We're bidding on a tender from a state roads authority. Its depots stack 50 kg cement sacks on pallets by hand, and people are getting hurt. They want a hand-guided, air-powered manipulator arm: one person steers it, the air does the lifting and gripping. It has to handle 50 kg at 3.5 m from its own centre, from the first layer on a 150 mm pallet up to a 1.2 m stack, and reach round at least 270°. A lift over its full height should take 6 s at most. We'd build about 120 a year.

The sheds are unheated and full of cement dust. There's no power, only compressed air at 6 to 8 bar through a 12 mm hose. The floor is concrete and may be drilled. Keep the footprint within 1.6 m square and everything below the roof beams at 3.6 m. It should weigh under 350 kg, so that it can go on a van's tail lift with its crate. Reckon on 300 sacks a day, 250 days a year, for ten years.

If the air fails or a hose comes off, the sack must neither drop nor be let go. The arm has to stay where it's left. There must be a stop within the operator's reach, and the operator's fingers mustn't get caught when it takes hold of a sack. The authority runs dozens of depots and buys its spares by tender too, so anything that wears should be a standard item that more than one supplier sells.

---

**1. What the arm has to carry**

The sack weighs 490 N. I allow an estimated 54 kg for the gripper and its hanger, so 104 kg or 1,020 N hangs at the tip. At 3.5 m that is 3.6 kN m about the mast. The arm's own weight adds about 1 kN m, so the mast carries 4.6 kN m. The duty is 300 × 250 × 10 = 750,000 lifts, so welds and shafts are judged on fatigue.

**2. Two upright joints and one level one**

With a single slewing joint, the gripper could reach only one radius at each height. An elbow opens that line into a band. The short arm is 440 long, the head 410 and the boom 2,650, which makes 3,500 with the boom level. The swivel turns 330° and the elbow 143° each way.

A parallelogram would keep the gripper level, but it needs a second 2.65 m bar and more pivots. A gripper hung on a free pin stays plumb by its own weight, so I hang it.

**3. Bolted down, not ballasted**

The sack and gripper hang 2.8 m outside the edge of a 1,400 mm base. Balancing them alone would take 104 × 2.8 / 0.7 = 416 kg at the centre, more than the whole mass limit. The feet therefore take four M16 floor anchors. Tipping over one side pulls at most 4.6 / 1.25 / 2 = 1.8 kN on each of two.

**4. Lifting**

- The boom's pivot is 2,800 high. The cylinder's rear pin is 610 below it, and its rod pin 1,430 along the boom. A travel of 400 swings the boom from -31° to +7° and moves the tip by about 1,720.
- The boom needs about 3.1 kN m at the top, where the cylinder's lever is 545 mm: 5.7 kN. A 100 bore gives 4.7 kN at 6 bar and fails. A 125 bore gives 7.4 kN and needs about 4.6 bar.
- The closed pin distance is 1,198.5, and a plain 125 × 400 cylinder with its eyes makes only 798.5. An 800 stroke with a stop tube would fill the length, but that is a special order, and the cylinder wears. So a 400 bar, 40 across, extends the rod, and the valves stay at the rear end.
- At full stretch, even a 32 mm rod over the whole 1,598.5 would buckle only at 41 kN, over five times the cylinder's push. Weight bends the rod with about 32 N m, or 10 MPa, and puts about 0.4 kN on its bush.
- The boom is 70 × 50 × 4 tube. Beyond the cylinder it sees 1,020 N × 1.22 m / 15,600 mm³ = 80 MPa, before its own weight.

**5. Swivel and elbow**

- The swivel runs in two 30216 taper roller bearings, back to back, with load centres about 170 apart: 4.6 / 0.17 = 27 kN on each. Bearings and hub form a cartridge that is preloaded on the bench, then held in the pedestal by eight M10 screws.
- The hollow S355 spindle is 80 outside and 55 inside: 4.6 kN m / 39,000 mm³ = 118 MPa. It bends both ways as the elbow swings, so its seat ends in an 8 mm fillet, bridged by a loose ring.
- The elbow carries about 3.7 kN m on two 30212 bearings and a 60 mm shaft of 42CrMo4.
- Neither joint has a motor. A phenolic puck under disc springs drags each one, with about 14 N m at the swivel and 11 at the elbow. A mast 1 mm in a metre out of plumb turns them with only 4.6 and 3.7 N m, so the arm should stay put.

**6. Holding a dusty sack**

Suction needs constant flow, leaks on woven sacks and lets go when the air fails. Two folded jaws make a cradle that carries the sack from below. They open to about 900 across the tips and almost meet when closed.

A 100 bore cylinder closes them by pulling with 4.4 kN through cranks and links. Closed, that gives about 145 N m a jaw. Half a sack at the very tip needs 245 N × 0.18 m = 44 N m.

The jaws use 125 of the cylinder's 600 stroke. Its 738 mm body is also the stem that brings the gripper down to the pallet. Closed, the tips come within about 55 mm of the floor.

**7. Air that fails safe**

- A check valve in each of the four cylinder ports traps the air if a lever is let go, a tube parts or the main fails.
- One latching stop sits between the two levers and another on the column. Either vents every lever, button and pilot.
- The jaws move only while a button is held with the other hand, 265 mm along from the jaw lever.
- A set-down valve stops the venting at 2.1 bar, so a gripper resting on the stack stays nearly balanced.
- As a sack is let go, a delay valve and a relief valve blow the lift cylinder down, so the empty gripper jumps only a little.
- The line runs inside column, head and boom, with a loop at each joint except the swivel, where it twists on the axis. It is 12 mm to the filter and 10 mm beyond it.

**8. Making 120 a year**

- **Box tube, sawn:** base, column, head, boom. Walls of 2 to 5 mm follow the load and hold the mass down.
- **Plate, laser-cut:** lugs, flanges, links, gussets. The housing and jaw plates are 3 mm sheet, also folded.
- **Turned:** hubs, shafts, rings, pins, rod extension. The seats of the swivel's and elbow's bearings are ground or honed.
- **Cut after welding:** top ring, elbow seats, head bosses and the gripper's swivel cup, because welding would pull them out of line.
- **Bought:** ISO 15552 cylinders, bearings, bushes, seals, valves, buffers.
- Raw tube and plate vary, so each pin is 3 mm longer than its stack needs, and a shim pack takes up the difference.

**9. Putting it together**

1. Weld the frames, cut their seats and paint them.
2. Fill the swivel hub, slide it onto the spindle and set its nut. Fill the elbow hub, slide the head over it, screw the shaft up through both and set its nut. On the bench both nuts are open to a hook spanner. Fit the elbow's buffers and drag puck.
3. Anchor the base, bolt on the pedestal, lower the mast in and screw its hub down. Shim the feet until the column is plumb within 1 mm a metre.
4. Fit the swivel's buffers and drag puck, and the air set. Pin the boom and then the cylinder.
5. Hang the gripper, built on its own bench, and pull in the tubes.
6. Set the throttles and valves with a sack.
7. Paint a line on the floor 5 m from the column's centre. The longer short arm's 3.84 m, 0.53 m to an open jaw's corner and 0.29 m of sway make 4.66 m.

For service, lower the boom, shut the lock-out valve and bleed the three lock valves. Grease goes in at one nipple on the swivel and one on the elbow.

**10. Check against the brief**

The changes called for below are not yet in the model: it still has the 440 short arm and the simple jaw button, and it lacks the two-hand valve and the lift's speed check.

| Target | Verdict |
|---|---|
| 50 kg at 3.5 m | Missed over the full height: 3.5 m only with the boom level, 3.49 m at 1.2 m, 3.17 m at the first layer. The short arm must grow by 340 to 780 (3.17 + 0.34 = 3.51 m), which puts about 0.7 kN m more on spindle, column seams, pedestal and base, all to be worked out again. So is the arm's slope, which would carry its end 0.34 × tan 25° = 0.16 m too high for the elbow |
| First layer to 1.2 m | Met for height; closed tips travel from about 55 to 1,775 |
| 270° round | Met, 330° |
| Full lift in 6 s | 5 s at 80 mm/s of rod; to be tested with a sack and the lift's speed check fitted, also in frost, which thickens its oil |
| Air only, 6 to 8 bar, 12 mm hose | Met for force, with 4.6 of 6 bar at most; what hose and line lose at the lift's 330 l/min has to be worked out |
| 1.6 m square | Met, 1.41 m over the foot pads |
| Below 3.6 m | Met, under 3.3 m with the hose loop |
| Under 350 kg | First estimate 265 kg, about 302 kg added up from the walls, without the longer arm's 6 kg or the speed check; to be weighed |
| 750,000 lifts | Missed by the column seams if every sack is picked at full reach: with the longer arm, their million lifts shrink to 1 / (5.3 / 4.6)³ = 0.65 million. They need a thicker throat; the rest is to be tested |
| Sack held if air fails | Met by the port valves; leakage to be tested |
| Stays where it's left | To be tested; the drag is three times what 1 mm a metre needs |
| Stop in reach | Missed at the top of the lift: the knob is 75 mm from either lever, but 1.84 m up at a 1.2 m stack and 2.41 m at full height. It must sit lower on the gripper, and the lift must end sooner, as even the housing's lower edge rises to 2.09 m |
| Operator's fingers | Missed: the jaws need both hands on the controls, but that doesn't protect a second person, or anyone if the button is tied down. The button must give way to a two-hand valve that wants both controls worked within 0.5 s and released after each stroke. The jaw lever may then only send signals, so a piloted valve for the jaws, its tubes and its place have to be worked out. For others, the painted line marks off the arm's reach, and only the operator may be inside it |
| Standard wear parts | Met for both cylinders, bearings, bushes and seals; second suppliers to be confirmed for the valves and the lift's speed check; missed for the drag pucks, pins and seal rings, which we make. Would the authority accept these from any workshop, to our drawings? |
| Cement dust and frost | To be tested; swivel, elbow, gripper turn and jaw shafts have sealed bearings, but the bushes of boom, hanger and links are open and must get seals. Water in the air can freeze in the valves: how dry is the depots' supply? |
| 120 a year | Not shown: the processes suit one arm every two working days, but the hours of welding and machining have to be added up |

Trade-offs, and what stays open:

- Sacks can be placed from 2.39 to 3.17 m at the first layer and from 2.71 to 3.49 m at 1.2 m. Only 0.46 m is common to both, so a deep pallet has to be turned or moved. With the elbow's same 143°, the longer short arm would make that 1.0 m, from 2.47 to 3.51 m.
- Picking every sack with the elbow straight would use up the column seams' margin by a million lifts. Pick-up points belong 2.4 to 2.9 m out.
- If a sack is lost in mid-air, the boom rises an estimated 350 to 380 mm at the tip before trapped air stops it. An oil-filled speed check beside the lift cylinder must hold this rise, and the jump at release, to normal lifting speed. Until then this safeguard is missed: the check has to brake up to 490 N × 2.65 m / 0.545 m = 2.4 kN, and its size and brackets have to be worked out.
- The release delay must be set within about 0.05 s to keep the gripper's jump near 60 mm.
- The empty gripper has to be pushed down its last 300 mm by hand, with up to an estimated 55 N.
- How cleanly the jaws slide under a sack in a full layer is to be tested. As they open, their tips dip 44 mm and swing about 450 mm out from the middle, so their path past the next sacks must be worked out first.

design.py (build123d, millimetres) builds the pieces and their assembly, and ends with product, the parts list, where each made piece names the folder of its shop programs. Its other words: bodies: what moves as one, the first standing still; joins: how the copies of a body hold; joints: a tree, each at 0 in the pose drawn; stops: copies that meet at the end of a range; loops: pins that close a linkage; cables: drawn only; order: each copy with the way it comes from, and how far; show: about six seconds of the product at work; stands: false if it is held, hung or bolted down; mounted: what a wall, door or bench holds; carries: the load of its use; yearly: how many are made in a year; spec: the ratings, loads, sizes and flows of such a product; drives: what moves each axis; tools: tool points with their payload. Part 1 of 4:

FILE: design.py
"""Pneumatic sack palletising manipulator: 50 kg at 3.5 m, slewed by hand, lifted and gripped by air alone."""
import math

from build123d import *


def sin(a):
    return math.sin(math.radians(a))


def cos(a):
    return math.cos(math.radians(a))


def tan(a):
    return math.tan(math.radians(a))


def bearing_of(x, y):
    return math.degrees(math.atan2(y, x))


# ---- Pose and ranges ----
SWIVEL_POSE, ELBOW_POSE, BOOM_POSE, TURN_POSE = 162, 25, -23, -19
ELBOW_SWING, TURN_SWING, HANGER_SWAY = 143, 90, 12  # each way
PAYLOAD = 50

# ---- Shop sizes ----
WALL, SHEET = 4, 3  # of the tubes; of the folded plates
BEND_R = 3
WELD_PLAY = 0.4  # of a hole round what is welded into it
RUN_PLAY = 0.04  # off a shaft that turns in a bush, f7
GRIP, SHAFT_GRIP = 0.02, 0.015  # interference of a bearing ring against its shoulder: N7 in hubs, m5 on shafts
SLIP = 0.02  # off the shafts of swivel and elbow, g6: the load turns with them, so their cones slide on by hand
BUSH_GRIP = 0.05  # of a bush, s7 in H7
END_PLAY = 0.5
SHIM_PACK = 3  # spare length of each pin, for the scatter of raw tube, plate and paint
GROMMET_HOLE, GROMMET_BORE, GROMMET_LIP = 30, 24, 2.2

# ---- Base ----
BASE, BASE_TOP = 1400, 185
RAIL_W, RAIL_H = 60, 90
RAIL_WALL, CROSS_WALL, MIDDLE_WALL = 2, 3, 5  # a quarter turn under load swings each by under 60 MPa
CROSS_X, MIDDLE_Y = 260, 130
RAIL_AT = (BASE - RAIL_W) / 2
RAIL_Z = BASE_TOP - RAIL_H / 2
CROSS_L = BASE - 2 * RAIL_W
MIDDLE_L = 2 * CROSS_X - RAIL_W
OUTER_L = RAIL_AT - CROSS_X - RAIL_W
FOOT, FOOT_INSET = 60, 30
PAD, PAD_T, ANCHOR_AT, ANCHOR_HOLE = 70, 8, 65, 18  # for the site's M16 floor anchors, without which it tips
FOOT_L = BASE_TOP - RAIL_H - PAD_T
PLATE, PLATE_CORNER, CENTRE_T, PEDESTAL_T, PLATE_HOLE = 320, 60, 20, 12, 180
CENTRE_HOLE = 2 * MIDDLE_Y - RAIL_W  # as wide as the gap between the middle rails
PLATE_BOLT, PLATE_BOLT_L, PLATE_BOLT_HOLE, BOLT_FAR, BOLT_NEAR = 16, 35, 18, 130, 70
PLATE_BOLTS = [(a * x, b * y) for a in (1, -1) for x, y in ((BOLT_FAR, BOLT_NEAR), (BOLT_NEAR, BOLT_FAR)) for b in (1, -1)]
WASHER, LOCK_WASHER = (30, 17, 3), (27.4, 16.2, 3.5)  # ISO 7089 and DIN 127 B: outside, bore, thickness
CORNER_R = 10  # of plates

# ---- Pedestal and swivel ----
PIPE_D, PIPE_Z = 190, BASE_TOP + CENTRE_T + PEDESTAL_T
GUSSET_W, GUSSET_H = 50, 120
GUSSETS, GUSSET_T, GUSSET_COPE = 8, 6, 10  # one between each two bolts
GUSSET_NOSE, GUSSET_HOLLOW = 4, 200  # its free edge is an arc that runs out along the pipe
INLET_AT = 250  # between two gussets
INLET_Z, GLAND, GLAND_PITCH, GLAND_THREAD_L = 335, 20, 1.5, 7
PIPE_BEVEL = 3  # both seams are welded through the wall and capped with a fillet
HUB_TOP = 1090
HUB_D, HUB_BORE, HUB_L, HUB_SEAT = 156, 130, 200, 44  # a cartridge: it is built and set on the spindle, then bolted into the pedestal
HUB_Z = HUB_TOP - HUB_L
FLANGE_D, FLANGE_T, FLANGE_DOWN, TOP_RING_T = 210, 15, 10, 24  # the flanges stand 10 proud of the pipe, to take the screws
HUB_PILOT, HUB_PILOT_L = 160, 20  # under the flange; the rest of the hub passes the top ring with 2 a side
RING_BORE, RING_LEAD = HUB_PILOT + 0.1, 1  # the top ring is faced and bored after welding
HUB_BOLTS, HUB_BOLT, HUB_BOLT_L, HUB_BOLT_R, HUB_BOLT_CORE, HUB_BOLT_TAP, HUB_BOLT_DRILL = 8, 10, 30, 95, 8.5, 17.5, 20
PIPE_TOP = HUB_TOP - FLANGE_DOWN - FLANGE_T - TOP_RING_T
BRAKE_Z, BRAKE_AT, NIPPLE_AT, NIPPLE_WINDOW = 975, 45, 95, 25
# ISO 355 taper roller bearings: bore, outside, width, cone, cup, rollers, roller size, raceway angle, roller lean, apex, slant
BEARING_30216 = (80, 140, 28.25, 26, 22, 21, 14.1, 15.996, 14.195, -202.961, 224.28)
BEARING_30212 = (60, 110, 23.75, 22, 19, 19, 11.8, 14.931, 13.126, -170.172, 187.151)
SPINDLE_D, HUB_CUP, HUB_BEARING_T = BEARING_30216[:3]
SPINDLE_BORE, SPINDLE_LAND, SPINDLE_SPIGOT, SPINDLE_THREAD_L = 55, 110, 100, 22
SPIGOT_PROUD = 16  # for a three-run fillet of 10 mm throat, 48 MPa under the rated load
SEAL_W, SWIVEL_RING_L = 12, 18
SPINDLE_FILLET, SHOULDER_RING_L = 8, 14  # the spindle bends both ways as the elbow swings, so a ring bridges a wide fillet
KM16 = (80, 105, 95, 15, 8, 3.5)  # ISO 2982 lock nut: thread, outside, face, width, slot, slot depth
MB16 = (80, 112, 95, 1.75, 10, 76.5)  # its tab washer: bore, over the tabs, face, thickness, inner tab, across that tab
NUT_PITCH, RELIEF_W, RELIEF_DEEP = 2, 4, 1.5
UPPER_CONE_Z = HUB_TOP - HUB_SEAT + HUB_BEARING_T
LOWER_CONE_Z = HUB_Z + HUB_SEAT - HUB_BEARING_T
SWIVEL_RING_Z = LOWER_CONE_Z - SWIVEL_RING_L
SPINDLE_SHOULDER_Z = UPPER_CONE_Z + SHOULDER_RING_L
SPINDLE_Z = SWIVEL_RING_Z - SPINDLE_THREAD_L
SPINDLE_KEYWAY = SPINDLE_THREAD_L + 4
COLUMN_FOOT, COLUMN_FOOT_R, COLUMN_FOOT_T, COLUMN_FOOT_Z, PEG_ARM_W = 158, 17, 15, HUB_TOP + 3, 54

# ---- Stops: the swivel's peg and the head's post meet buffers, which with the boom's spring take 57 J (1 m/s at the tip) at 1200 N m ----
PEG_D, HORN_W, HORN_HALF = 25, 24, 26
BUFFER = (50, 30, 10, 10)  # across, high, stud, stud length
BUFFER_CORE, BUFFER_TAP, BUFFER_DRILL = 8.5, 14, 18
STOP_R, STOP_AT, HORN_ROOT, SWIVEL_PEG_L, SWIVEL_PEG_AT = 210, 27, 18, 80, -90
SWIVEL_GAP = math.degrees(math.asin((HORN_W / 2 + BUFFER[1] + PEG_D / 2) / STOP_R))
HORN_X = STOP_R * cos(SWIVEL_GAP)
STOP_PLATE_T, STOP_PLATE_Z, STOP_PLATE_HEEL, STOP_PLATE_TOE = 20, 2270, 60, 25

# ---- Drag brake, the same on swivel and elbow: 3 kN on a greased puck drags with 14 and 11 N m ----
BOSS_D, BOSS_L, BOSS_BORE, BOSS_THREAD, BOSS_PITCH, BOSS_TAP = 40, 66, 21, 24, 3, 34
BOSS_NOSE, BOSS_NOSE_L, BOSS_STUD, BOSS_STUD_L, BOSS_STUD_PITCH, BOSS_RELIEF = 30, 20, 33, 13, 1.5, 2.5  # it screws into the hub
BOSS_FLATS, BOSS_FLATS_L, SPOT_D, SPOT_DEEP = 36, 12, 42, 3
PUCK_D, PUCK_L, SEAT_T, SEAT_PIN, SEAT_PIN_L = 20.8, 24, 3, 10, 17
DISC_D, DISC_BORE, DISC_T, DISC_FREE, DISC_TRAVEL, DISC_PAIRS = 20, 10.2, 1.1, 0.45, 0.34, 9  # DIN 2093 A; free height of the cone, and how far it is pressed
DISC_PAIR = 2 * DISC_T + DISC_FREE - DISC_TRAVEL
SPRING_L = DISC_PAIRS * DISC_PAIR
BRAKE_SCREW_L, BRAKE_NUT_T, NIPPLE_THREAD = 45, 12, 6

# ---- Column and short arm ----
COLUMN, COLUMN_Z, CORNER_Z = 140, COLUMN_FOOT_Z + COLUMN_FOOT_T, 2205
ARM_RISE, ARM_REACH = 25, 440
MITRE = (90 - ARM_RISE) / 2
ARM_SAWN, ARM_HOSE_X = 36, 110  # sawn so far short of the elbow axis, then coped
MITRE_T, MITRE_HOLE = 6, 70  # the plate in the mitre, which keeps both tubes square
MITRE_BACK = MITRE_T / 2 / cos(MITRE)
KNEE_LAP, KNEE_DOWN, KNEE_OUT = 25, 350, 190
KNEE_CORNER = Vector(COLUMN / 2, 0, CORNER_Z + COLUMN / 2 * (tan(ARM_RISE) - 1 / cos(ARM_RISE)))
KNEE_FOOT = KNEE_CORNER - Vector(0, 0, KNEE_DOWN)
KNEE_SPAN = KNEE_CORNER + Vector(cos(ARM_RISE), 0, sin(ARM_RISE)) * KNEE_OUT - KNEE_FOOT
KNEE_L, KNEE_LEAN = KNEE_SPAN.length, bearing_of(KNEE_SPAN.Z, KNEE_SPAN.X)
KNEE_APEX = (KNEE_DOWN * cos(KNEE_LEAN), KNEE_DOWN * sin(KNEE_LEAN))
# The air set on the column's far wall, as (x, height)
AIR_OUT, SHUT_OFF_AT, FILTER_AT, LOWERING_AT, AIR_IN = (20, 1190), (20, 1290), (-20, 1530), (25, 1650), (-35, 1690)
PILOTS_IN = (-8, 1810)  # in the near wall, for the lowering valve's two tubes
AIR_OFF, FILTER_EARS = 45, -17  # of the ports from the wall; of the filter's screws from its middle
VALVE_SCREW, VALVE_SCREW_L, VALVE_FLANGE, VALVE_EAR, COLLAR = 4, 8, 3, 7, 12
SHUT_OFF, FILTER, LOWERING, BOWL_THREAD = (36, 60, 60), (53, 50, 72), (30, 36, 60), 42

# ---- Elbow ----
ELBOW_D, ELBOW_Z, ELBOW_L = 150, 2250, 230
ELBOW_BORE, ELBOW_SEAT, ELBOW_RING_D, ELBOW_RING_L = 100, 39, 90, 20
ELBOW_RECESS, ELBOW_SHOULDER = 124, 10  # the hub is hollowed between its shoulders
SHAFT_D, ELBOW_CUP, ELBOW_BEARING_T = BEARING_30212[:3]
KM12, MB12 = (60, 80, 73, 11, 7, 3), (60, 86, 73, 1.5, 8, 57.5)
ELBOW_BRAKE_AT, ELBOW_NIPPLE_UP = -80, 55
ELBOW_UPPER_CONE = ELBOW_Z + ELBOW_L - ELBOW_SEAT + ELBOW_BEARING_T
ELBOW_LOWER_CONE = ELBOW_Z + ELBOW_SEAT - ELBOW_BEARING_T
HEAD_BOSS_D, HEAD_BOSS_PROUD, SLEEVE_D, SLEEVE_OUT = 80, 5, 70, 2
SHAFT_BORE, SHAFT_PILOT, SHAFT_STUD, SHAFT_STUD_L, SHAFT_THREAD_L = 35, 65, 48, 32, 17
SPANNER_HOLE, SPANNER_DEEP, SPANNER_R = 6, 10, 23

# ---- Head ----
HEAD, POST_X, POST_TOP, HEAD_BACK = 100, 300, 2830, 85
HEAD_BOSS_L = HEAD + HEAD_BOSS_PROUD
UPPER_BOSS_Z = ELBOW_UPPER_CONE + ELBOW_RING_L
UPPER_ARM_Z = UPPER_BOSS_Z + HEAD_BOSS_PROUD + HEAD / 2
SLEEVE_TOP = ELBOW_LOWER_CONE - ELBOW_RING_L
LOWER_ARM_Z = SLEEVE_TOP - SLEEVE_OUT - HEAD_BOSS_PROUD - HEAD / 2
POST_Z = LOWER_ARM_Z - HEAD / 2
SLEEVE_Z = POST_Z - SLEEVE_OUT
SHAFT_Z = SLEEVE_Z - SHAFT_THREAD_L
SHAFT_KEYWAY = SHAFT_THREAD_L + 4
POST_BACK, POST_FRONT = POST_X - HEAD / 2, POST_X + HEAD / 2
HEAD_HOSE_X, POST_HOSE_Z = 120, 2200
CAP, CAP_R = 94, 6
BRACE_W, BRACE_H, BRACE_WALL, BRACE_RISE, WEB_T, WEB_Y = 80, 40, 3, 30, 3, 32
BRACE_X = BRACE_H / 2 / sin(BRACE_RISE) - HEAD_BACK
WEB_X = BRACE_H / sin(BRACE_RISE) - HEAD_BACK
PIVOT_X, PIVOT_Z, CHEEK_T, CHEEK_R, CHEEK_BACK, CHEEK_UP, CHEEK_DOWN = 410, 2800, 10, 38, 264, 20, 110
EAR_X, EAR_Z, EAR_R, EAR_ROOT = 410, 2190, 26, 100

# ---- Boom ----
BOOM_W, BOOM_H, BOOM_L, BOOM_TAIL, BOOM_SHORT = 50, 70, 2650, 36, 48
BOOM_CAP_T = 3
BOOM_PIN, EAR_PIN, HANGER_PIN, LINK_PIN = 30, 25, 20, 12
BUSH_30, BUSH_20 = (30, 38, 30, 46, 4), (20, 26, 20, 32, 3)  # ISO 2795: bore, outside, length, flange, flange thickness
LUG_PLAY = 0.2  # of a pin that stands still in two lugs, which are bored first and welded on a mandrel
BOOM_SLEEVE_D, BOOM_SLEEVE_L = 50, HEAD - 2 * (BUSH_30[4] + END_PLAY)
LUG_X, LUG_DOWN, ROD_LUG_T, ROD_LUG_R, ROD_LUG_ROOT = 1430, 75, 8, 30, 130
FORK_T, FORK_R, FORK_L = 8, 26, 120
BOOM_HOSES = ((130, 1), (680, -1), (2505, 1), (2540, -1))  # along the boom; in its top or its underside
UNION_X, UNION_Z, UNION_RISE, UNION_D, UNION_L = 2572, 78, 30, 19, 24  # it hangs in the main line, over the boom's tip
HEAD_UNION_X, HEAD_UNION_Z, HEAD_UNION_FALL = 375, 2905, 54  # and a second one over the boom's pivot
# DIN 471 circlips by shaft: groove, thickness, groove width, lug, width
CIRCLIPS = {30: (28.6, 1.5, 1.6, 5, 3.5), 25: (23.9, 1.2, 1.3, 4.4, 3), 20: (19, 1.2, 1.3, 4, 2.6), 12: (11.5, 1, 1.1, 3.3, 1.8)}
SHIMS = {30: 42, 25: 35, 20: 28, 12: 18}  # DIN 988 shim rings by shaft: outside
PIN_HEAD, PIN_HEAD_T, PIN_END = 8, 5, 4

LIFT = dict(bore=125, stroke=400, travel=400, base=160, shoulder=65, barrel=133, square=140, cap=54, ties=110, screw=12, collar=60, nose=45, rod=32, thread=27, pitch=2, thread_l=54)
CLAMP = dict(bore=100, stroke=600, travel=125, base=138, shoulder=51, barrel=107, square=112, cap=48, ties=89, screw=10, collar=55, nose=38, rod=25, thread=20, pitch=1.5, thread_l=40)
LIFT["body"], CLAMP["body"] = (size["base"] + size["stroke"] for size in (LIFT, CLAMP))
ROD_BAR_D, ROD_BAR_L, ROD_BAR_TAP, ROD_BAR_STUD, ROD_BAR_FLATS, ROD_BAR_FLATS_L = 40, 400, 45, 40, 36, 12  # it extends the lift rod, so that a plain cylinder spans the pins
CUSHION_AT = 0.28  # of the cap's width, beside its port
CAP_TAP, REAR_COLLAR, G12, G12_PITCH, PORT_DEEP = 20, 4, 20.96, 1.814, 14  # G1/2 ports
REAR_EYE_L, REAR_EYE_W, REAR_EYE_T, REAR_EYE_SCREW_L = 50, 70, 14, 30  # ISO 15552 MP4
ROD_END_L, ROD_END_D, ROD_END_W, ROD_BALL_W, ROD_BALL_D, ROD_END_TAP, ROD_NUT_T = 110, 70, 25, 37, 50.8, 51, 13.5  # ISO 8139
EAR_GAP = REAR_EYE_W + 2 * END_PLAY
ROD_SPACER_D, ROD_SPACER_L = 36, (BOOM_W - ROD_BALL_W) / 2 - END_PLAY


def lift_span(angle):
    """From the cylinder's rear pin to its rod pin, with the boom at that angle."""
    return Vector(PIVOT_X - EAR_X + LUG_X * cos(angle) + LUG_DOWN * sin(angle), 0, PIVOT_Z - EAR_Z + LUG_X * sin(angle) - LUG_DOWN * cos(angle))


def angle_at(value, rising, low, high):
    """The angle between low and high at which a rising function has that value."""
    while high - low > 1e-6:
        middle = (low + high) / 2
        low, high = (middle, high) if rising(middle) < value else (low, middle)
    return low


LIFT_SHUT, LIFT_POSED = REAR_EYE_L + LIFT["body"] + LIFT["shoulder"] + ROD_NUT_T + ROD_BAR_L + ROD_END_L, lift_span(BOOM_POSE).length
LIFT_OUT, LIFT_LEAN = LIFT_POSED - LIFT_SHUT, bearing_of(lift_span(BOOM_POSE).X, lift_span(BOOM_POSE).Z)
BOOM_LOWEST, BOOM_HIGHEST = (angle_at(LIFT_SHUT + out, lambda a: lift_span(a).length, -60, 60) for out in (0, LIFT["travel"]))

EYE_D, EYE_W, EYE_UP, EYE_DOWN, EYE_COLLAR, EYE_THREAD, EYE_THREAD_L = 60, 43, 22, 52, 36, 24, 19
EYE_SHANK, TURN_D, TURN_W, TURN_RIMS = 30, 62, 23.8, (39, 55)  # 3206-2RS: its two rows take the weight, and 380 N m of tilt
TURN_CLIP = (65, 2, 2.15, 7.3, 5.5)  # DIN 472: groove, thickness, groove width, lug, width
CUP_D, CUP_L, CUP_TOP, CUP_NECK, CUP_RELIEF, CUP_GAP, CUP_WINDOW = 75, 58, 10, 42, 1, 1, 10
CASTLE_AF, CASTLE_T, CASTLE_SLOT = 36, 15, 6
LOCK_PIN, LOCK_PIN_L, LOCK_PIN_WALL, LOCK_PIN_SLOT = 5, 40, 1, 0.6  # ISO 8752
DOWEL_D, DOWEL_L, DOWEL_OUT, DOWEL_HOLE, DOWEL_R, GROOVE_W, GROOVE_DEEP = 8, 24, 7.5, 19, 23, 10, 7  # ISO 8734
DOWEL_GRIP = 0.03
TURN_Z = -EYE_DOWN - CUP_GAP - CUP_TOP
CASTLE_Z = TURN_Z - TURN_W
LOCK_PIN_Z = CASTLE_Z - CASTLE_T + CASTLE_SLOT / 2
MOUNT, MOUNT_T, MOUNT_HOLE, MOUNT_SCREW_L = 120, 8, 11, 25

# ---- Gripper housing; heights from its top ----
HOUSING_W, HOUSING_L, HOUSING_H, HOOD_TOP, HOOD_SLOPE = 470, 490, 245, 230, 47
SHOULDER = (HOUSING_W - HOOD_TOP) / 2 * tan(HOOD_SLOPE)
HOOD_L, LEDGE = HOUSING_L - 2 * SHEET, 42
HOOD_WINDOW, HOOD_HOLES = 116, ((-80, -160), (-80, -205), (-80, 190))
TWO_HAND_DOWN, TWO_HAND_Y = 88, 190  # on the hood's slope by the handle's far end, over 260 from the jaw lever (ISO 13851)
MOUNT_Z = -CLAMP["cap"] - SHEET  # the cylinder's front face
GRIPPER_DROP = EYE_DOWN + CUP_GAP + CUP_L + MOUNT_T + CLAMP["body"] + MOUNT_Z
BULKHEAD_T, BULKHEAD_TOP, BULKHEAD_H, BULKHEAD_NOSE, BULKHEAD_HOLE, CUSHION_HOLE = 5, 220, 68, 20, 32, 12
HANDLE_D, HANDLE_WALL, HANDLE_R, HANDLE_X, HANDLE_TOP, HANDLE_Z, HANDLE_END = 22, 1.5, 45, -262, 155, -83, -40
HANDLE_Y = (HOUSING_L + HANDLE_D) / 2
CONSOLE_X, CONSOLE_W, CONSOLE_TOP, CONSOLE_SIDE, CONSOLE_BROW = -204, 260, 120, 65, 25
CONSOLE_Z = (CONSOLE_X + SHEET + BEND_R + HOOD_TOP / 2) * tan(HOOD_SLOPE)
HAND_VALVE, HAND_VALVE_Z, HAND_VALVE_PITCH, NECK, NECK_L, NECK_NUT = (40, 56, 44), 80, 75, 22, 22, 4  # ISO 22 mm panel hole
LEVER_SWING, BUTTON_TRAVEL = 20, 5
COUPLING_AT, COUPLING_D, PLUG_L, SOCKET_L = (-111, -90, 374), 18, 12, 38  # it hangs in the main line, beside the jaw cylinder
MANIFOLD, MANIFOLD_AT, MANIFOLD_SCREW_L = (100, 26, 26), (-92, -25), 12
VALVE_PLATE_T, VALVE_PLATE_W, VALVE_PLATE_H, VALVE_PLATE_Z = 8, 240, 60, -235
PLATE_SCREW, PLATE_SCREW_L, PLATE_SCREW_X, PLATE_SCREW_Z = 8, 12, 88, -222
DELAY, DELAY_AT = (56, 30, 30), (70, -195)

# ---- Jaws ----
JAW_X, JAW_Z = 185, -211
JAW_L, JAW_OFFSET, JAW_KNEE, JAW_LOWER, JAW_BEND, JAW_POSE = 560, 58, 260, 200, 54, 46
JAW_START = 70  # the top edge passes the housing's corners by more than a finger's 25 (ISO 13854)
JAW_UPPER = JAW_KNEE - JAW_START
SLOTS, SLOT_PITCH, SLOT_W, SLOT_L = 5, 95, 36, 70
JAW_SHAFT_D, JAW_ARM_Y, JAW_ARM_T, LINK_T, JAW_BOSS_R = 32, 150, 5, 8, 25
JAW_ARM_ROOT, JAW_RIB, JAW_RIB_L, JAW_RIB_TIP = JAW_START + 8, 25, 170, 0.5  # where the arm meets the plate; its depth in the bend, its run down the lower panel, and its run-out
BLOCK_W, BLOCK_H, BLOCK_T, BLOCK_Y, BLOCK_BOLTS, BLOCK_BOLT, BLOCK_BOLT_L, BLOCK_TAP = 96, 60, 20, 210, 70, 10, 25, 22
BLOCK_WASHER, BLOCK_LOCK_WASHER = (20, 10.5, 2), (18.1, 10.2, 2.2)  # ISO 7089 and DIN 127 B
JAW_BEARING = (20, 35, 16, 12, 29)  # ISO 12240-1 GE20, which lines itself up within 6 degrees: bore, outside, ball's width, ring's width, ball
BLOCK_SEAT, BLOCK_HOLE = 14, 30
BLOCK_RISE = JAW_Z + HOUSING_H - SHEET
JAW_BEARING_Y = BLOCK_Y + BLOCK_SEAT - JAW_BEARING[3] / 2
JAW_SHOULDER = JAW_BEARING_Y - JAW_BEARING[2] / 2
CRANK_L, CRANK_POSE, CRANK_SHUT, LINK_L, LINK_R = 110, -11, 45, 100, 14
CROSSHEAD, CROSSHEAD_EAR, CROSSHEAD_SOLE, CROSSHEAD_SADDLE, CROSSHEAD_R, JAM_NUT_T = (50, 40, 30), 92, 45, 34, 20, 10
LINK_BUSH, LINK_BUSH_GRIP, LINK_BUSH_LEAD = (12, 14, 9, 20, 1), 0.04, 0.5  # ISO 3547, one in every eye, flange to flange: bore, outside, length, flange, its thickness
LINK_EYE, CRANK_Y = LINK_BUSH[1], CROSSHEAD[1] / 2 + LINK_T
LINK_Y = CRANK_Y + 2 * LINK_BUSH[4] + END_PLAY
JAW_BUFFER, STOP_BAR_W, STOP_BAR_T, TONGUE_W = (40, 10, 8, 10), 40, 15, 30  # the open jaws' stop, which takes the cylinder's whole push


def crank_tip(angle):
    return Vector(JAW_X - CRANK_L * cos(angle), 0, JAW_Z + CRANK_L * sin(angle))


def ear_height(angle):
    """Of the crosshead's pins, with the cranks at that angle above level."""
    return crank_tip(angle).Z + math.sqrt(LINK_L**2 - (crank_tip(angle).X - CROSSHEAD_EAR) ** 2)


CLAMP_OUT = ear_height(CRANK_SHUT) - ear_height(CRANK_POSE)
CRANK_OPEN = angle_at(ear_height(CRANK_SHUT) - CLAMP["travel"], ear_height, -60, CRANK_SHUT)
CROSSHEAD_Z = MOUNT_Z - CLAMP["shoulder"] - JAM_NUT_T - CROSSHEAD[2] / 2 - CLAMP_OUT
CROSSHEAD_RISE = ear_height(CRANK_POSE) - CROSSHEAD_Z
STOP_BAR_TOP = CROSSHEAD_Z + CLAMP_OUT - CLAMP["travel"] - CROSSHEAD[2] / 2 - JAW_BUFFER[1]

LOW = (Align.CENTER, Align.CENTER, Align.MIN)
HIGH = (Align.CENTER, Align.CENTER, Align.MAX)


# ======== Shapes that many pieces start from ========
def tube(w, h, wall, x0, x1, start=(0, 0), end=(0, 0)):
    """Box tube along x from x0 to x1; start and end are the saw's (mitre, bevel)."""
    with BuildPart() as part:
        with BuildSketch(Plane.YZ.offset(x0 - w - h)):
            RectangleRounded(w, h, 2 * wall)
            RectangleRounded(w - 2 * wall, h - 2 * wall, wall, mode=Mode.SUBTRACT)
        extrude(amount=x1 - x0 + 2 * (w + h))
        for x, (mitre, bevel), keep in ((x0, start, Keep.TOP), (x1, end, Keep.BOTTOM)):
            split(bisect_by=Plane((x, 0, 0), z_dir=(1, -tan(mitre), -tan(bevel))), keep=keep)
    return part.part


def stepped(z, *steps, bore=False):
    """(diameter, z) along a turned face from z upward; a step is (diameter, length, lower chamfer, upper chamfer)."""
    points, way = [], 2 if bore else -2
    for d, length, low, high in steps:
        points += [(d + way * low, z)] * bool(low) + [(d, z + low), (d, z + length - high)] + [(d + way * high, z + length)] * bool(high)
        z += length
    return points


def turned(outside, inside=None):
    """A turned piece about z, from its outer and inner (diameter, z)."""
    inside = inside or [(0, outside[0][1]), (0, outside[-1][1])]
    with BuildPart() as part:
        with BuildSketch(Plane.XZ):
            Polygon(*[(d / 2, z) for d, z in outside + inside[::-1]], align=None)
        revolve(axis=Axis.Z)
    return part.part


def ring_profile(outside, bore, length, edge=0.5, mouth=0.5):
    return stepped(0, (outside, length, edge, edge)), stepped(0, (bore, length, mouth, mouth), bore=True)


def radial(angle, r, z):
    """On a round wall, looking out."""
    return Plane((r * cos(angle), r * sin(angle), z), x_dir=(0, 0, 1), z_dir=(cos(angle), sin(angle), 0))


def tangent_from(point, centre, r, side):
    """Where a line from the point touches the circle, on its left (1) or right (-1) as seen from the centre."""
    reach = Vector(point) - Vector(centre)
    angle = bearing_of(reach.X, reach.Y) + side * math.degrees(math.acos(r / reach.length))
    return (centre[0] + r * cos(angle), centre[1] + r * sin(angle))


def eye_outline(corners, centre, r):
    """A plate whose corners run anticlockwise and close round an eye."""
    with BuildSketch() as outline:
        with BuildLine():
            line = Polyline(tangent_from(corners[0], centre, r, -1), *corners, tangent_from(corners[-1], centre, r, 1))
            TangentArc(line @ 1, line @ 0, tangent=line % 1)
        make_face()
    return outline.sketch


def lever_outline(length, r0, r1):
    """Two round ends, length apart along x."""
    lean = math.degrees(math.acos((r0 - r1) / length))
    with BuildSketch() as outline:
        with BuildLine():
            near, far = (r0 * cos(lean), r0 * sin(lean)), (length + r1 * cos(lean), r1 * sin(lean))
            Line(near, far)
            ThreePointArc(far, (length + r1, 0), (far[0], -far[1]))
            Line((far[0], -far[1]), (near[0], -near[1]))
            ThreePointArc((near[0], -near[1]), (-r0, 0), near)
        make_face()
    return outline.sketch


def folded_section(plane, points, t):
    """Sheet on the left of the outer line through the points, with every bend to the left."""
    ways = [(Vector(b) - Vector(a)).normalized() for a, b in zip(points, points[1:])]
    lefts = [Vector(-w.Y, w.X) for w in ways]
    inner = [Vector(p) + (a + b) * (t / (1 + a.dot(b))) for p, a, b in zip(points, lefts[:1] + lefts, lefts + lefts[-1:])]
    with BuildSketch() as section:
        with BuildLine():
            FilletPolyline(*points, radius=BEND_R + t)
            FilletPolyline(*inner, radius=BEND_R)
            Line(points[0], inner[0])
            Line(points[-1], inner[-1])
        make_face()
    return plane * section.sketch


def ears(size, at=(0, 0)):
    """The two screws of a valve of that size."""
    return [(at[0] + side * (size[0] / 2 + VALVE_EAR), at[1]) for side in (-1, 1)]


# ======== Base ========
def make_base_rail():
    return tube(RAIL_W, RAIL_H, RAIL_WALL, -RAIL_AT, RAIL_AT, (45, 0), (-45, 0))


def make_cross_rail():
    return tube(RAIL_W, RAIL_H, CROSS_WALL, -CROSS_L / 2, CROSS_L / 2)


def make_middle_rail():
    return tube(RAIL_W, RAIL_H, MIDDLE_WALL, -MIDDLE_L / 2, MIDDLE_L / 2)


def make_outer_rail():
    return tube(RAIL_W, RAIL_H, RAIL_WALL, -OUTER_L / 2, OUTER_L / 2)


def make_foot():
    return tube(FOOT, FOOT, WALL, 0, FOOT_L)


def make_foot_pad():
    with BuildPart() as pad:
        half = PAD / 2
        extrude(eye_outline([(half, -half), (half, half), (-half, half)], (-ANCHOR_AT, -ANCHOR_AT), 1.5 * ANCHOR_HOLE), amount=PAD_T)
        with Locations((-ANCHOR_AT, -ANCHOR_AT)):
            Hole(ANCHOR_HOLE / 2)
    return pad.part


def bolted_plate(t, middle, hole):
    with BuildPart() as plate:
        with BuildSketch() as outline:
            Rectangle(PLATE, PLATE)
            chamfer(outline.vertices(), PLATE_CORNER)
            Circle(middle / 2, mode=Mode.SUBTRACT)
        extrude(amount=t)
        with Locations(*PLATE_BOLTS):
            Hole(hole / 2)
    return plate.part


def make_centre_plate():
    return bolted_plate(CENTRE_T, CENTRE_HOLE, PLATE_BOLT)


# ======== Pedestal ========
def make_pedestal_plate():
    return bolted_plate(PEDESTAL_T, PLATE_HOLE, PLATE_BOLT_HOLE)


PIPE_L = PIPE_TOP - PIPE_Z
PEDESTAL_PIPE = (stepped(0, (PIPE_D, PIPE_L, PIPE_BEVEL, PIPE_BEVEL)), stepped(0, (PIPE_D - 2 * WALL, PIPE_L, 0, 0), bore=True))
PIPE_HOLES = [(radial(angle, PIPE_D / 2, z - PIPE_Z), d) for angle, z, d in ((INLET_AT, INLET_Z, GLAND), (BRAKE_AT, BRAKE_Z, SPOT_D), (NIPPLE_AT, BRAKE_Z, NIPPLE_WINDOW))]


def make_pedestal_pipe():
    with BuildPart() as pipe:
        add(turned(*PEDESTAL_PIPE))
        for wall, d in PIPE_HOLES:
            with Locations(wall):
                Hole(d / 2, 3 * WALL)
    return pipe.part


def make_pedestal_gusset():
    """Its slim tip gives with the pipe's wall, which bends both ways as the arm slews."""
    with BuildPart() as gusset:
        with BuildSketch():
            with BuildLine():
                line = Polyline((GUSSET_NOSE, GUSSET_H), (0, GUSSET_H), (0, GUSSET_COPE), (GUSSET_COPE, 0), (GUSSET_W, 0), (GUSSET_W, GUSSET_NOSE))
                RadiusArc(line @ 1, line @ 0, GUSSET_HOLLOW)
            make_face()
        extrude(amount=GUSSET_T)
    return gusset.part


def cut_ring(outside, bore, t):
    with BuildPart() as ring:
        with BuildSketch():
            Circle(outside / 2)
            Circle(bore / 2, mode=Mode.SUBTRACT)
        extrude(amount=t)
    return ring.part


HORN_FACES = [Plane((HORN_X, side * HORN_W / 2, TOP_RING_T / 2), z_dir=(0, side, 0)) for side in (1, -1)]


def hub_bolts(turn=0):
    """Two stand before each wall of the column, where a driver passes its foot."""
    return [(HUB_BOLT_R * cos(angle), HUB_BOLT_R * sin(angle)) for angle in (turn + 360 * (k + 0.5) / HUB_BOLTS for k in range(HUB_BOLTS))]


def make_top_ring():
    """The pedestal's flange. The horn for the swivel's two buffers points to +x."""
    with BuildPart() as ring:
        with BuildSketch():
            root = (FLANGE_D / 2 * cos(HORN_ROOT), FLANGE_D / 2 * sin(HORN_ROOT))
            Polygon((0, 0), (HORN_X + HORN_HALF, 0), (HORN_X + HORN_HALF, HORN_W / 2), (HORN_X - HORN_HALF, HORN_W / 2), root, align=None)
            mirror(about=Plane.XZ)
            Circle(FLANGE_D / 2)
        extrude(amount=TOP_RING_T)
        with Locations((0, 0, TOP_RING_T)):
            CounterSinkHole(RING_BORE / 2, RING_BORE / 2 + RING_LEAD, counter_sink_angle=90)
        with Locations(HORN_FACES[0]):
            Hole(BUFFER[2] / 2, HORN_W)
        with Locations(*[(x, y, TOP_RING_T) for x, y in hub_bolts()]):
            CounterBoreHole(HUB_BOLT_CORE / 2, HUB_BOLT / 2, HUB_BOLT_TAP, HUB_BOLT_DRILL)
    return ring.part


def hub_bore(cup, seat, *middle):
    """A seat for a bearing cup and a seal in each end, N7; middle: the (diameter, length) between them."""
    return stepped(0, (cup - GRIP, seat, 1, 0), *[(d, length, 0, 0) for d, length in middle], (cup - GRIP, seat, 0, 1), bore=True)


FLANGE_Z = HUB_L - FLANGE_DOWN - FLANGE_T
SWIVEL_HUB = (stepped(0, (HUB_D, FLANGE_Z - HUB_PILOT_L, 1, 0), (HUB_PILOT, HUB_PILOT_L, 1.5, 0), (FLANGE_D, FLANGE_T, 0.5, 1), (HUB_D, FLANGE_DOWN, 0, 1)),
              hub_bore(HUB_CUP, HUB_SEAT, (HUB_BORE, HUB_L - 2 * HUB_SEAT)))
SWIVEL_BRAKE, SWIVEL_NIPPLE = radial(0, HUB_D / 2 - SPOT_DEEP, BRAKE_Z - HUB_Z), radial(NIPPLE_AT - BRAKE_AT, HUB_D / 2, BRAKE_Z - HUB_Z)
FLANGE_HOLES, FLANGE_HOLE = hub_bolts(STOP_AT - BRAKE_AT), HUB_BOLT + 1


def hub(profile, brake, nipple):
    """Spot-faced and tapped on +x for the brake's boss, and tapped for the nipple."""
    with BuildPart() as part:
        add(turned(*profile))
        with Locations(brake.offset(SPOT_DEEP)):
            CounterBoreHole(BOSS_STUD / 2, SPOT_D / 2, SPOT_DEEP, 2 * BOSS_STUD_L)
        with Locations(nipple):
            Hole(NIPPLE_THREAD / 2, 2 * BOSS_STUD_L)
    return part.part


def make_swivel_hub():
    with BuildPart() as cartridge:
        add(hub(SWIVEL_HUB, SWIVEL_BRAKE, SWIVEL_NIPPLE))
        with Locations(*FLANGE_HOLES):
            Hole(FLANGE_HOLE / 2)
    return cartridge.part


BOSS_SHOULDER = BOSS_NOSE_L + BOSS_STUD_L
BRAKE_BOSS = (stepped(0, (BOSS_NOSE, BOSS_NOSE_L, 1, 0), (BOSS_STUD, BOSS_STUD_L - BOSS_RELIEF, 1, 0), (BOSS_STUD - 2, BOSS_RELIEF, 0, 0), (BOSS_D, BOSS_L - BOSS_SHOULDER, 0, 0.5)),
              stepped(0, (BOSS_BORE, BOSS_L - BOSS_TAP, 0, 0), (BOSS_THREAD, BOSS_TAP, 0, 0), bore=True))
PUCK_HOLLOW = SPINDLE_D / 2 - math.sqrt(SPINDLE_D**2 - PUCK_D**2) / 2
DRAG_PUCK = (stepped(-PUCK_HOLLOW, (PUCK_D, PUCK_L + PUCK_HOLLOW, 0, 0.5)), None)
SPRING_SEAT = (stepped(0, (PUCK_D, SEAT_T, 0, 0.5), (SEAT_PIN, SEAT_PIN_L, 0, 0.5)), None)


def make_brake_boss():
    with BuildPart() as boss:
        add(turned(*BRAKE_BOSS))
        with Locations((0, BOSS_FLATS, BOSS_L), (0, -BOSS_FLATS, BOSS_L)):
            Box(BOSS_D, BOSS_FLATS, BOSS_FLATS_L, align=HIGH, mode=Mode.SUBTRACT)
    return boss.part


def make_drag_puck():
    """Hollowed to the spindle; on the elbow's shaft it beds in by 0.5 of the springs' 3 mm."""
    with BuildPart() as puck:
        add(turned(*DRAG_PUCK))
        with Locations(Plane.YZ.shift_origin((0, 0, -SPINDLE_D / 2))):
            Cylinder(SPINDLE_D / 2, 2 * PUCK_D, mode=Mode.SUBTRACT)
    return puck.part


def make_spring_seat():
    return turned(*SPRING_SEAT)


def make_drag_spring():
    """Nested pairs of discs, turn about, as they are pressed; drawn as one piece."""
    cone, land = DISC_FREE - DISC_TRAVEL, 0.5
    with BuildPart() as stack:
        with BuildSketch(Plane.XZ):
            for k in range(DISC_PAIRS):
                low, high = (DISC_D / 2, DISC_BORE / 2) if k % 2 == 0 else (DISC_BORE / 2, DISC_D / 2)
                step, z = math.copysign(land, high - low), k * DISC_PAIR
                section = [(low, z), (low + step, z), (high, z + cone), (high, z + DISC_PAIR), (high - step, z + DISC_PAIR), (low, z + DISC_PAIR - cone)]
                Polygon(*(section if step > 0 else section[::-1]), align=None)
        revolve(axis=Axis.Z)
    return stack.part


# ======== Column ========
SPINDLE = (stepped(0, (SPINDLE_D, SPINDLE_THREAD_L, 1.5, 0), (SPINDLE_D - 2 * RELIEF_DEEP, RELIEF_W, 0, 0),
                   (SPINDLE_D - SLIP, SPINDLE_SHOULDER_Z - SWIVEL_RING_Z - RELIEF_W, 1, 0), (SPINDLE_LAND, COLUMN_FOOT_Z - SPINDLE_SHOULDER_Z, 0.5, 0),
                   (SPINDLE_SPIGOT, COLUMN_FOOT_T + SPIGOT_PROUD, 0, 1)),
           stepped(0, (SPINDLE_BORE, COLUMN_Z + SPIGOT_PROUD - SPINDLE_Z, 1.5, 1.5), bore=True))


def keyway(washer, length):
    """The slot for a tab washer's inner tab, from the shaft's end at z = 0, on +x."""
    with BuildSketch(Plane.YZ.offset(washer[5] - washer[0] / 2 - END_PLAY)) as slot:
        SlotOverall(2 * length, washer[4] + END_PLAY, rotation=90)
    return slot.sketch


def make_spindle():
    with BuildPart() as spindle:
        add(turned(*SPINDLE))
        seat_ends = spindle.edges().filter_by(GeomType.CIRCLE).filter_by(lambda edge: math.isclose(2 * edge.radius, SPINDLE_D - SLIP))
        fillet(seat_ends.sort_by(Axis.Z)[-1], SPINDLE_FILLET)
        extrude(keyway(MB16, SPINDLE_KEYWAY), amount=SPINDLE_D, mode=Mode.SUBTRACT)
    return spindle.part


SWIVEL_RING = ring_profile(SPINDLE_LAND, SPINDLE_D + 0.1, SWIVEL_RING_L, 1)
SHOULDER_RING = (stepped(0, (SPINDLE_LAND, SHOULDER_RING_L, 1, 0.5)), stepped(0, (SPINDLE_D + 0.1, SHOULDER_RING_L, 0.5, SPINDLE_FILLET + 0.5), bore=True))


def make_swivel_seal_ring():
    return turned(*SWIVEL_RING)


def make_shoulder_ring():
    """The upper cone bears on it, the upper seal runs on it, and its wide chamfer clears the spindle's fillet."""
    return turned(*SHOULDER_RING)


def make_column_foot():
    with BuildPart() as foot:
        with BuildSketch():
            RectangleRounded(COLUMN_FOOT, COLUMN_FOOT, COLUMN_FOOT_R)
            with Locations((STOP_R / 2, 0)):
                SlotCenterToCenter(STOP_R, PEG_ARM_W)
        extrude(amount=COLUMN_FOOT_T)
        Hole((SPINDLE_SPIGOT + WELD_PLAY) / 2)
        with Locations((STOP_R, 0)):
            Hole((PEG_D + WELD_PLAY) / 2)
    return foot.part


def make_swivel_peg():
    with BuildPart() as peg:
        Cylinder(PEG_D / 2, SWIVEL_PEG_L, align=LOW)
    return peg.part


AIR_SET_SCREWS = ears(SHUT_OFF, SHUT_OFF_AT) + ears(FILTER, (FILTER_AT[0], FILTER_AT[1] + FILTER_EARS)) + ears(LOWERING, LOWERING_AT)
# In the column's far (-1) and near (1) wall, as (along the tube, wall, towards its back, diameter)
COLUMN_HOLES = [(z - COLUMN_Z, side, -x, d) for places, side, d in (((AIR_OUT, AIR_IN), -1, GROMMET_HOLE), (AIR_SET_SCREWS, -1, VALVE_SCREW), ([PILOTS_IN], 1, GROMMET_HOLE)) for x, z in places]
COLUMN_L = CORNER_Z - COLUMN_Z - MITRE_BACK


def make_column():
    with BuildPart() as column:
        add(tube(COLUMN, COLUMN, WALL, 0, COLUMN_L, end=(0, MITRE)))
        for x, side, z, d in COLUMN_HOLES:
            with Locations(Plane((x, side * COLUMN / 2, z), z_dir=(0, side, 0))):
                Hole(d / 2, 2 * WALL)
    return column.part


def make_mitre_plate():
    with BuildPart() as plate:
        with BuildSketch():
            RectangleRounded(round(COLUMN / cos(MITRE)), COLUMN, 2 * WALL)
        extrude(amount=MITRE_T)
        Hole(MITRE_HOLE / 2)
    return plate.part


ARM_L = (ARM_REACH - ARM_SAWN) / cos(ARM_RISE)


def make_short_arm():
    with BuildPart() as arm:
        add(tube(COLUMN, COLUMN, WALL, MITRE_BACK, ARM_L, (0, -MITRE), (0, ARM_RISE)))
        with Locations(Location((ARM_REACH / cos(ARM_RISE), 0, 0), (0, ARM_RISE, 0))):
            Cylinder(ELBOW_D / 2, 2 * COLUMN, mode=Mode.SUBTRACT)  # coped to the hub
        with Locations((ARM_HOSE_X, 0, COLUMN / 2)):
            Hole(GROMMET_HOLE / 2, 2 * WALL)
    return arm.part


def make_knee_side():
    """It laps onto the side walls of column and arm."""
    lean = 90 - KNEE_LEAN - ARM_RISE
    on_column, on_arm = Vector(-sin(KNEE_LEAN), cos(KNEE_LEAN)) * KNEE_LAP, Vector(sin(lean), cos(lean)) * KNEE_LAP
    with BuildPart() as side:
        with BuildSketch():
            Polygon((0, 0), (KNEE_L, 0), Vector(KNEE_L, 0) + on_arm, Vector(KNEE_APEX) + (on_column + on_arm) / (1 + sin(ARM_RISE)), on_column, align=None)
        extrude(amount=SHEET)
    return side.part


def make_knee_strip():
    """It closes the knee between its two sides, and ends where it meets column and arm."""
    start, end = SHEET * KNEE_APEX[0] / KNEE_APEX[1], KNEE_L - SHEET * (KNEE_L - KNEE_APEX[0]) / KNEE_APEX[1]
    with BuildPart() as strip:
        with Locations((start, 0)):
            Box(end - start, COLUMN, SHEET, align=(Align.MIN, Align.CENTER, Align.MIN))
    return strip.part


ELBOW_RECESS_L = ELBOW_L - 2 * (ELBOW_SEAT + ELBOW_SHOULDER)
ELBOW_HUB = (stepped(0, (ELBOW_D, ELBOW_L, 1, 1)), hub_bore(ELBOW_CUP, ELBOW_SEAT, (ELBOW_BORE, ELBOW_SHOULDER), (ELBOW_RECESS, ELBOW_RECESS_L), (ELBOW_BORE, ELBOW_SHOULDER)))
ELBOW_BRAKE, ELBOW_NIPPLE = radial(0, ELBOW_D / 2 - SPOT_DEEP, ELBOW_L / 2), radial(0, ELBOW_D / 2, ELBOW_L / 2 + ELBOW_NIPPLE_UP)


def make_elbow_hub():
    return hub(ELBOW_HUB, ELBOW_BRAKE, ELBOW_NIPPLE)


STOP_PLATE_AT = Vector(POST_X, HEAD / 2 + BUFFER[1]).rotate(Axis.Z, ELBOW_SWING)  # the buffer's seat, from the elbow's axis
STOP_FACE = Plane((0, 0, STOP_PLATE_T / 2), z_dir=(sin(ELBOW_SWING), -cos(ELBOW_SWING), 0))


def make_stop_plate():
    """It stands on the short arm's side wall, and holds a buffer square to the head's post."""
    edge, wall = Vector(cos(ELBOW_SWING), sin(ELBOW_SWING)) * HORN_HALF, COLUMN / 2 - STOP_PLATE_AT.Y
    with BuildPart() as plate:
        with BuildSketch():
            Polygon((-STOP_PLATE_HEEL, wall), (STOP_PLATE_TOE, wall), -edge, edge, align=None)
        extrude(amount=STOP_PLATE_T)
        with Locations(STOP_FACE):
            CounterBoreHole(BUFFER_CORE / 2, BUFFER[2] / 2, BUFFER_TAP, BUFFER_DRILL)
    return plate.part


# ======== Head ========
SHAFT_SHOULDER = UPPER_BOSS_Z + SHAFT_PILOT - SHAFT_Z
ELBOW_SHAFT = (stepped(0, (SHAFT_D, SHAFT_THREAD_L, 1.5, 0), (SHAFT_D - 2 * RELIEF_DEEP, RELIEF_W, 0, 0), (SHAFT_D - SLIP, SHAFT_SHOULDER - SHAFT_THREAD_L - RELIEF_W, 0, 1),
                       (SHAFT_STUD - 2 * RELIEF_DEEP, RELIEF_W, 0, 0), (SHAFT_STUD, SHAFT_STUD_L - RELIEF_W, 0, 1.5)),
               stepped(0, (SHAFT_BORE, SHAFT_SHOULDER + SHAFT_STUD_L, 1, 1), bore=True))
SPANNER_HOLES = [(0, side * SPANNER_R) for side in (-1, 1)]


def make_elbow_shaft():
    with BuildPart() as shaft:
        add(turned(*ELBOW_SHAFT))
        extrude(keyway(MB12, SHAFT_KEYWAY), amount=SHAFT_D, mode=Mode.SUBTRACT)
        with Locations(*SPANNER_HOLES):
            Cylinder(SPANNER_HOLE / 2, SPANNER_DEEP, align=LOW, mode=Mode.SUBTRACT)
    return shaft.part


ELBOW_RING = ring_profile(ELBOW_RING_D, SHAFT_D + 0.1, ELBOW_RING_L, 1)
ELBOW_SLEEVE = ring_profile(SLEEVE_D - RUN_PLAY, SHAFT_D + 0.05, SLEEVE_TOP - SLEEVE_Z, 1)
LOWER_BOSS = ring_profile(HEAD_BOSS_D, SLEEVE_D, HEAD_BOSS_L, 0.5, 1)
UPPER_BOSS = (LOWER_BOSS[0], stepped(0, (SHAFT_D + SLIP, SHAFT_PILOT, 1, 0), (SHAFT_STUD, HEAD_BOSS_L - SHAFT_PILOT, 0, 0), bore=True))


def make_elbow_seal_ring():
    return turned(*ELBOW_RING)


def make_elbow_sleeve():
    return turned(*ELBOW_SLEEVE)


def make_upper_boss():
    return turned(*UPPER_BOSS)


def make_lower_boss():
    return turned(*LOWER_BOSS)


def head_arm():
    with BuildPart() as arm:
        add(tube(HEAD, HEAD, WALL, -HEAD_BACK, POST_BACK))
        Hole((HEAD_BOSS_D + WELD_PLAY) / 2)
    return arm.part


def make_upper_arm():
    with BuildPart() as arm:
        add(head_arm())
        with Locations(Plane((HEAD_HOSE_X, -HEAD / 2, 0), z_dir=(0, -1, 0))):
            Hole(GROMMET_HOLE / 2, 2 * WALL)
    return arm.part


def make_lower_arm():
    return head_arm()


POST_HOLE = 50  # the hose's way in from the upper arm


def make_post():
    with BuildPart() as post:
        add(tube(HEAD, HEAD, WALL, 0, POST_TOP - POST_Z))
        with Locations((UPPER_ARM_Z - POST_Z, 0, HEAD / 2)):
            Hole(POST_HOLE / 2, 2 * WALL)
        with Locations(Plane((POST_HOSE_Z - POST_Z, -HEAD / 2, 0), z_dir=(0, -1, 0))):
            Hole(GROMMET_HOLE / 2, 2 * WALL)
    return post.part


def make_head_cap():
    with BuildPart() as cap:
        with BuildSketch():
            RectangleRounded(CAP, CAP, CAP_R)
        extrude(amount=WALL)
    return cap.part


def make_top_cap():
    with BuildPart() as cap:
        add(make_head_cap())
        Hole(GROMMET_HOLE / 2)
    return cap.part


BRACE_L = (POST_BACK - BRACE_X) / cos(BRACE_RISE)


def make_brace():
    return tube(BRACE_W, BRACE_H, BRACE_WALL, 0, BRACE_L, (0, BRACE_RISE - 90), (0, BRACE_RISE))

def make_head_gusset():
    with BuildPart() as gusset:
        with BuildSketch():
            Polygon((WEB_X, 0), (POST_BACK, 0), (POST_BACK, (POST_BACK - WEB_X) * tan(BRACE_RISE)), align=None)
        extrude(amount=WEB_T)
    return gusset.part


def eye_plate(corners, r, t, hole):
    """A lug with its eye at the origin."""
    with BuildPart() as plate:
        extrude(eye_outline(corners, (0, 0), r), amount=t)
        Hole(hole / 2)
    return plate.part


def make_pivot_cheek():
    back = CHEEK_BACK - PIVOT_X
    return eye_plate([(back, CHEEK_UP), (back, -CHEEK_DOWN), (POST_FRONT - PIVOT_X, -CHEEK_DOWN)], CHEEK_R, CHEEK_T, BOOM_PIN + LUG_PLAY)


def make_cylinder_ear():
    return eye_plate([(POST_FRONT - EAR_X, EAR_ROOT / 2), (POST_FRONT - EAR_X, -EAR_ROOT / 2)], EAR_R, CHEEK_T, EAR_PIN)


def pin_profile(d, grip):
    """A headed pin through that grip and a pack of shims, with the groove for its circlip."""
    groove, _, width = CIRCLIPS[d][:3]
    return stepped(-PIN_HEAD_T, (d + PIN_HEAD, PIN_HEAD_T, 1, 0), (d - RUN_PLAY, grip + SHIM_PACK + END_PLAY, 0, 0), (groove, width, 0, 0), (d - RUN_PLAY, PIN_END, 0, 1)), None


PINS = {"Boom pin": (BOOM_PIN, HEAD + 2 * CHEEK_T), "Cylinder pin": (EAR_PIN, EAR_GAP + 2 * CHEEK_T), "Rod pin": (BOOM_PIN, BOOM_W + 2 * ROD_LUG_T),
        "Hanger pin": (HANGER_PIN, BOOM_W + 2 * FORK_T), "Link pin": (LINK_PIN, 2 * (LINK_Y + LINK_T))}


def make_boom_pin():
    return turned(*pin_profile(*PINS["Boom pin"]))


def make_cylinder_pin():
    return turned(*pin_profile(*PINS["Cylinder pin"]))


def make_rod_pin():
    return turned(*pin_profile(*PINS["Rod pin"]))


def make_hanger_pin():
    return turned(*pin_profile(*PINS["Hanger pin"]))


def make_link_pin():
    return turned(*pin_profile(*PINS["Link pin"]))


# ======== Boom ========
def make_boom():
    with BuildPart() as boom:
        add(tube(BOOM_W, BOOM_H, WALL, -BOOM_TAIL, BOOM_L - BOOM_SHORT))
        with Locations(Plane.XZ):
            Hole(BOOM_SLEEVE_D / 2)
        for x, side in BOOM_HOSES:
            with Locations(Plane((x, 0, side * BOOM_H / 2), z_dir=(0, 0, side))):
                Hole(GROMMET_HOLE / 2, 2 * WALL)
    return boom.part


BOOM_SLEEVE = ring_profile(BOOM_SLEEVE_D - 0.2, BUSH_30[1] - BUSH_GRIP, BOOM_SLEEVE_L)
ROD_SPACER = ring_profile(ROD_SPACER_D, BOOM_PIN + 0.2, ROD_SPACER_L, 0.3, 0.3)


def make_boom_sleeve():
    return turned(*BOOM_SLEEVE)


def make_rod_spacer():
    return turned(*ROD_SPACER)


ROD_EXTENSION = (stepped(0, (ROD_BAR_D, ROD_BAR_L, 1, 1), (LIFT["thread"], ROD_BAR_STUD, 0, 1.2)),
                 [(LIFT["thread"], 0), (LIFT["thread"], ROD_BAR_TAP), (0, ROD_BAR_TAP), (0, ROD_BAR_L + ROD_BAR_STUD)])


def make_rod_extension():
    """Its tapped end lies on z = 0, and its stud takes the rod end."""
    with BuildPart() as bar:
        add(turned(*ROD_EXTENSION))
        with Locations((0, ROD_BAR_FLATS, ROD_BAR_L), (0, -ROD_BAR_FLATS, ROD_BAR_L)):
            Box(ROD_BAR_D, ROD_BAR_FLATS, ROD_BAR_FLATS_L, align=HIGH, mode=Mode.SUBTRACT)
    return bar.part


def make_boom_cap():
    with BuildPart() as cap:
        with BuildSketch():
            RectangleRounded(BOOM_H - WALL, BOOM_W - WALL, CAP_R)
        extrude(amount=BOOM_CAP_T)
    return cap.part


def make_rod_lug():
    half, lap = ROD_LUG_ROOT / 2, LUG_DOWN - BOOM_H / 2 + 2 * WALL
    return eye_plate([(half, lap), (half, LUG_DOWN), (-half, LUG_DOWN), (-half, lap)], ROD_LUG_R, ROD_LUG_T, BOOM_PIN + LUG_PLAY)


def make_fork_cheek():
    return eye_plate([(-FORK_L, FORK_R), (-FORK_L, -FORK_R)], FORK_R, FORK_T, HANGER_PIN)


# ======== Hanger ========
EYE_END = CASTLE_Z + 1 - EYE_THREAD_L
EYE_BOLT = (stepped(EYE_END, (EYE_THREAD, EYE_THREAD_L - RELIEF_W + 1, 1.5, 0), (EYE_THREAD - 2 * RELIEF_DEEP, RELIEF_W - 1, 0, 0),
                    (EYE_SHANK + SHAFT_GRIP, TURN_W - 1, 1, 0), (EYE_COLLAR, CUP_TOP + CUP_GAP, 0, 0), (EYE_D, EYE_DOWN + EYE_UP, 0, 5)), None)


def make_eye_bolt():
    with BuildPart() as eye:
        add(turned(*EYE_BOLT))
        with Locations((0, EYE_W, 0), (0, -EYE_W, 0)):
            Box(EYE_D, EYE_W, 3 * EYE_DOWN, mode=Mode.SUBTRACT)
        with Locations(Plane.XZ):
            Hole((BUSH_20[1] - BUSH_GRIP) / 2)
        with Locations(Plane.YZ.shift_origin((0, 0, LOCK_PIN_Z))):
            Hole(LOCK_PIN / 2)
        with Locations((DOWEL_R, 0, -EYE_DOWN)):
            Cylinder((DOWEL_D - DOWEL_GRIP) / 2, DOWEL_HOLE, align=LOW, mode=Mode.SUBTRACT)
    return eye.part


CUP_MOUTH = CUP_L - CUP_TOP - TURN_W - TURN_CLIP[2]
SWIVEL_CUP = (stepped(0, (CUP_D, CUP_L, 0, 1)),
              stepped(0, (TURN_D + 0.2, CUP_MOUTH, 0.4, 0), (TURN_CLIP[0], TURN_CLIP[2], 0, 0), (TURN_D - GRIP, TURN_W, 0, 0), (TURN_RIMS[1], CUP_RELIEF, 0, 0),
                      (CUP_NECK, CUP_TOP - CUP_RELIEF, 0, 0.5), bore=True))
GROOVE_SWEEP = TURN_SWING - math.degrees((GROOVE_W - DOWEL_D) / 2 / DOWEL_R)  # each way from -x
CUP_WINDOW_Z = LOCK_PIN_Z + EYE_DOWN + CUP_GAP + CUP_L


def make_swivel_cup():
    with BuildPart() as cup:
        add(turned(*SWIVEL_CUP))
        with BuildSketch(Plane.XY.offset(CUP_L)):
            SlotArc(Edge.make_circle(DOWEL_R, start_angle=180 - GROOVE_SWEEP, end_angle=180 + GROOVE_SWEEP), GROOVE_W)
        extrude(amount=-GROOVE_DEEP, mode=Mode.SUBTRACT)
        with Locations(radial(-TURN_POSE, 0, CUP_WINDOW_Z)):
            Hole(CUP_WINDOW / 2)  # the lock pin is driven in and out through these
    return cup.part


def cap_plate(hole):
    with BuildPart() as plate:
        with BuildSketch():
            RectangleRounded(MOUNT, MOUNT, CORNER_R / 2)
        extrude(amount=MOUNT_T)
        Hole(hole / 2)
        with GridLocations(CLAMP["ties"], CLAMP["ties"], 2, 2):
            Hole(MOUNT_HOLE / 2)
    return plate.part


def make_cylinder_plate():
    return cap_plate(CLAMP["collar"] + WELD_PLAY)


def make_cup_plate():
    """The cup is bored through it after welding, and the bearing goes in the same way."""
    return cap_plate(TURN_D + 2)


# ======== Gripper housing ========
HOOD_LINE = [(HOUSING_W / 2, -SHOULDER), (HOOD_TOP / 2, 0), (-HOOD_TOP / 2, 0), (-HOUSING_W / 2, -SHOULDER)]
MANIFOLD_SCREWS = [(MANIFOLD_AT[0], y) for y, _ in ears(MANIFOLD, MANIFOLD_AT[::-1])]
TWO_HAND_FACE = Plane((-HOOD_TOP / 2 - TWO_HAND_DOWN * cos(HOOD_SLOPE), TWO_HAND_Y, -TWO_HAND_DOWN * sin(HOOD_SLOPE)), x_dir=(0, -1, 0), z_dir=(-sin(HOOD_SLOPE), 0, cos(HOOD_SLOPE)))
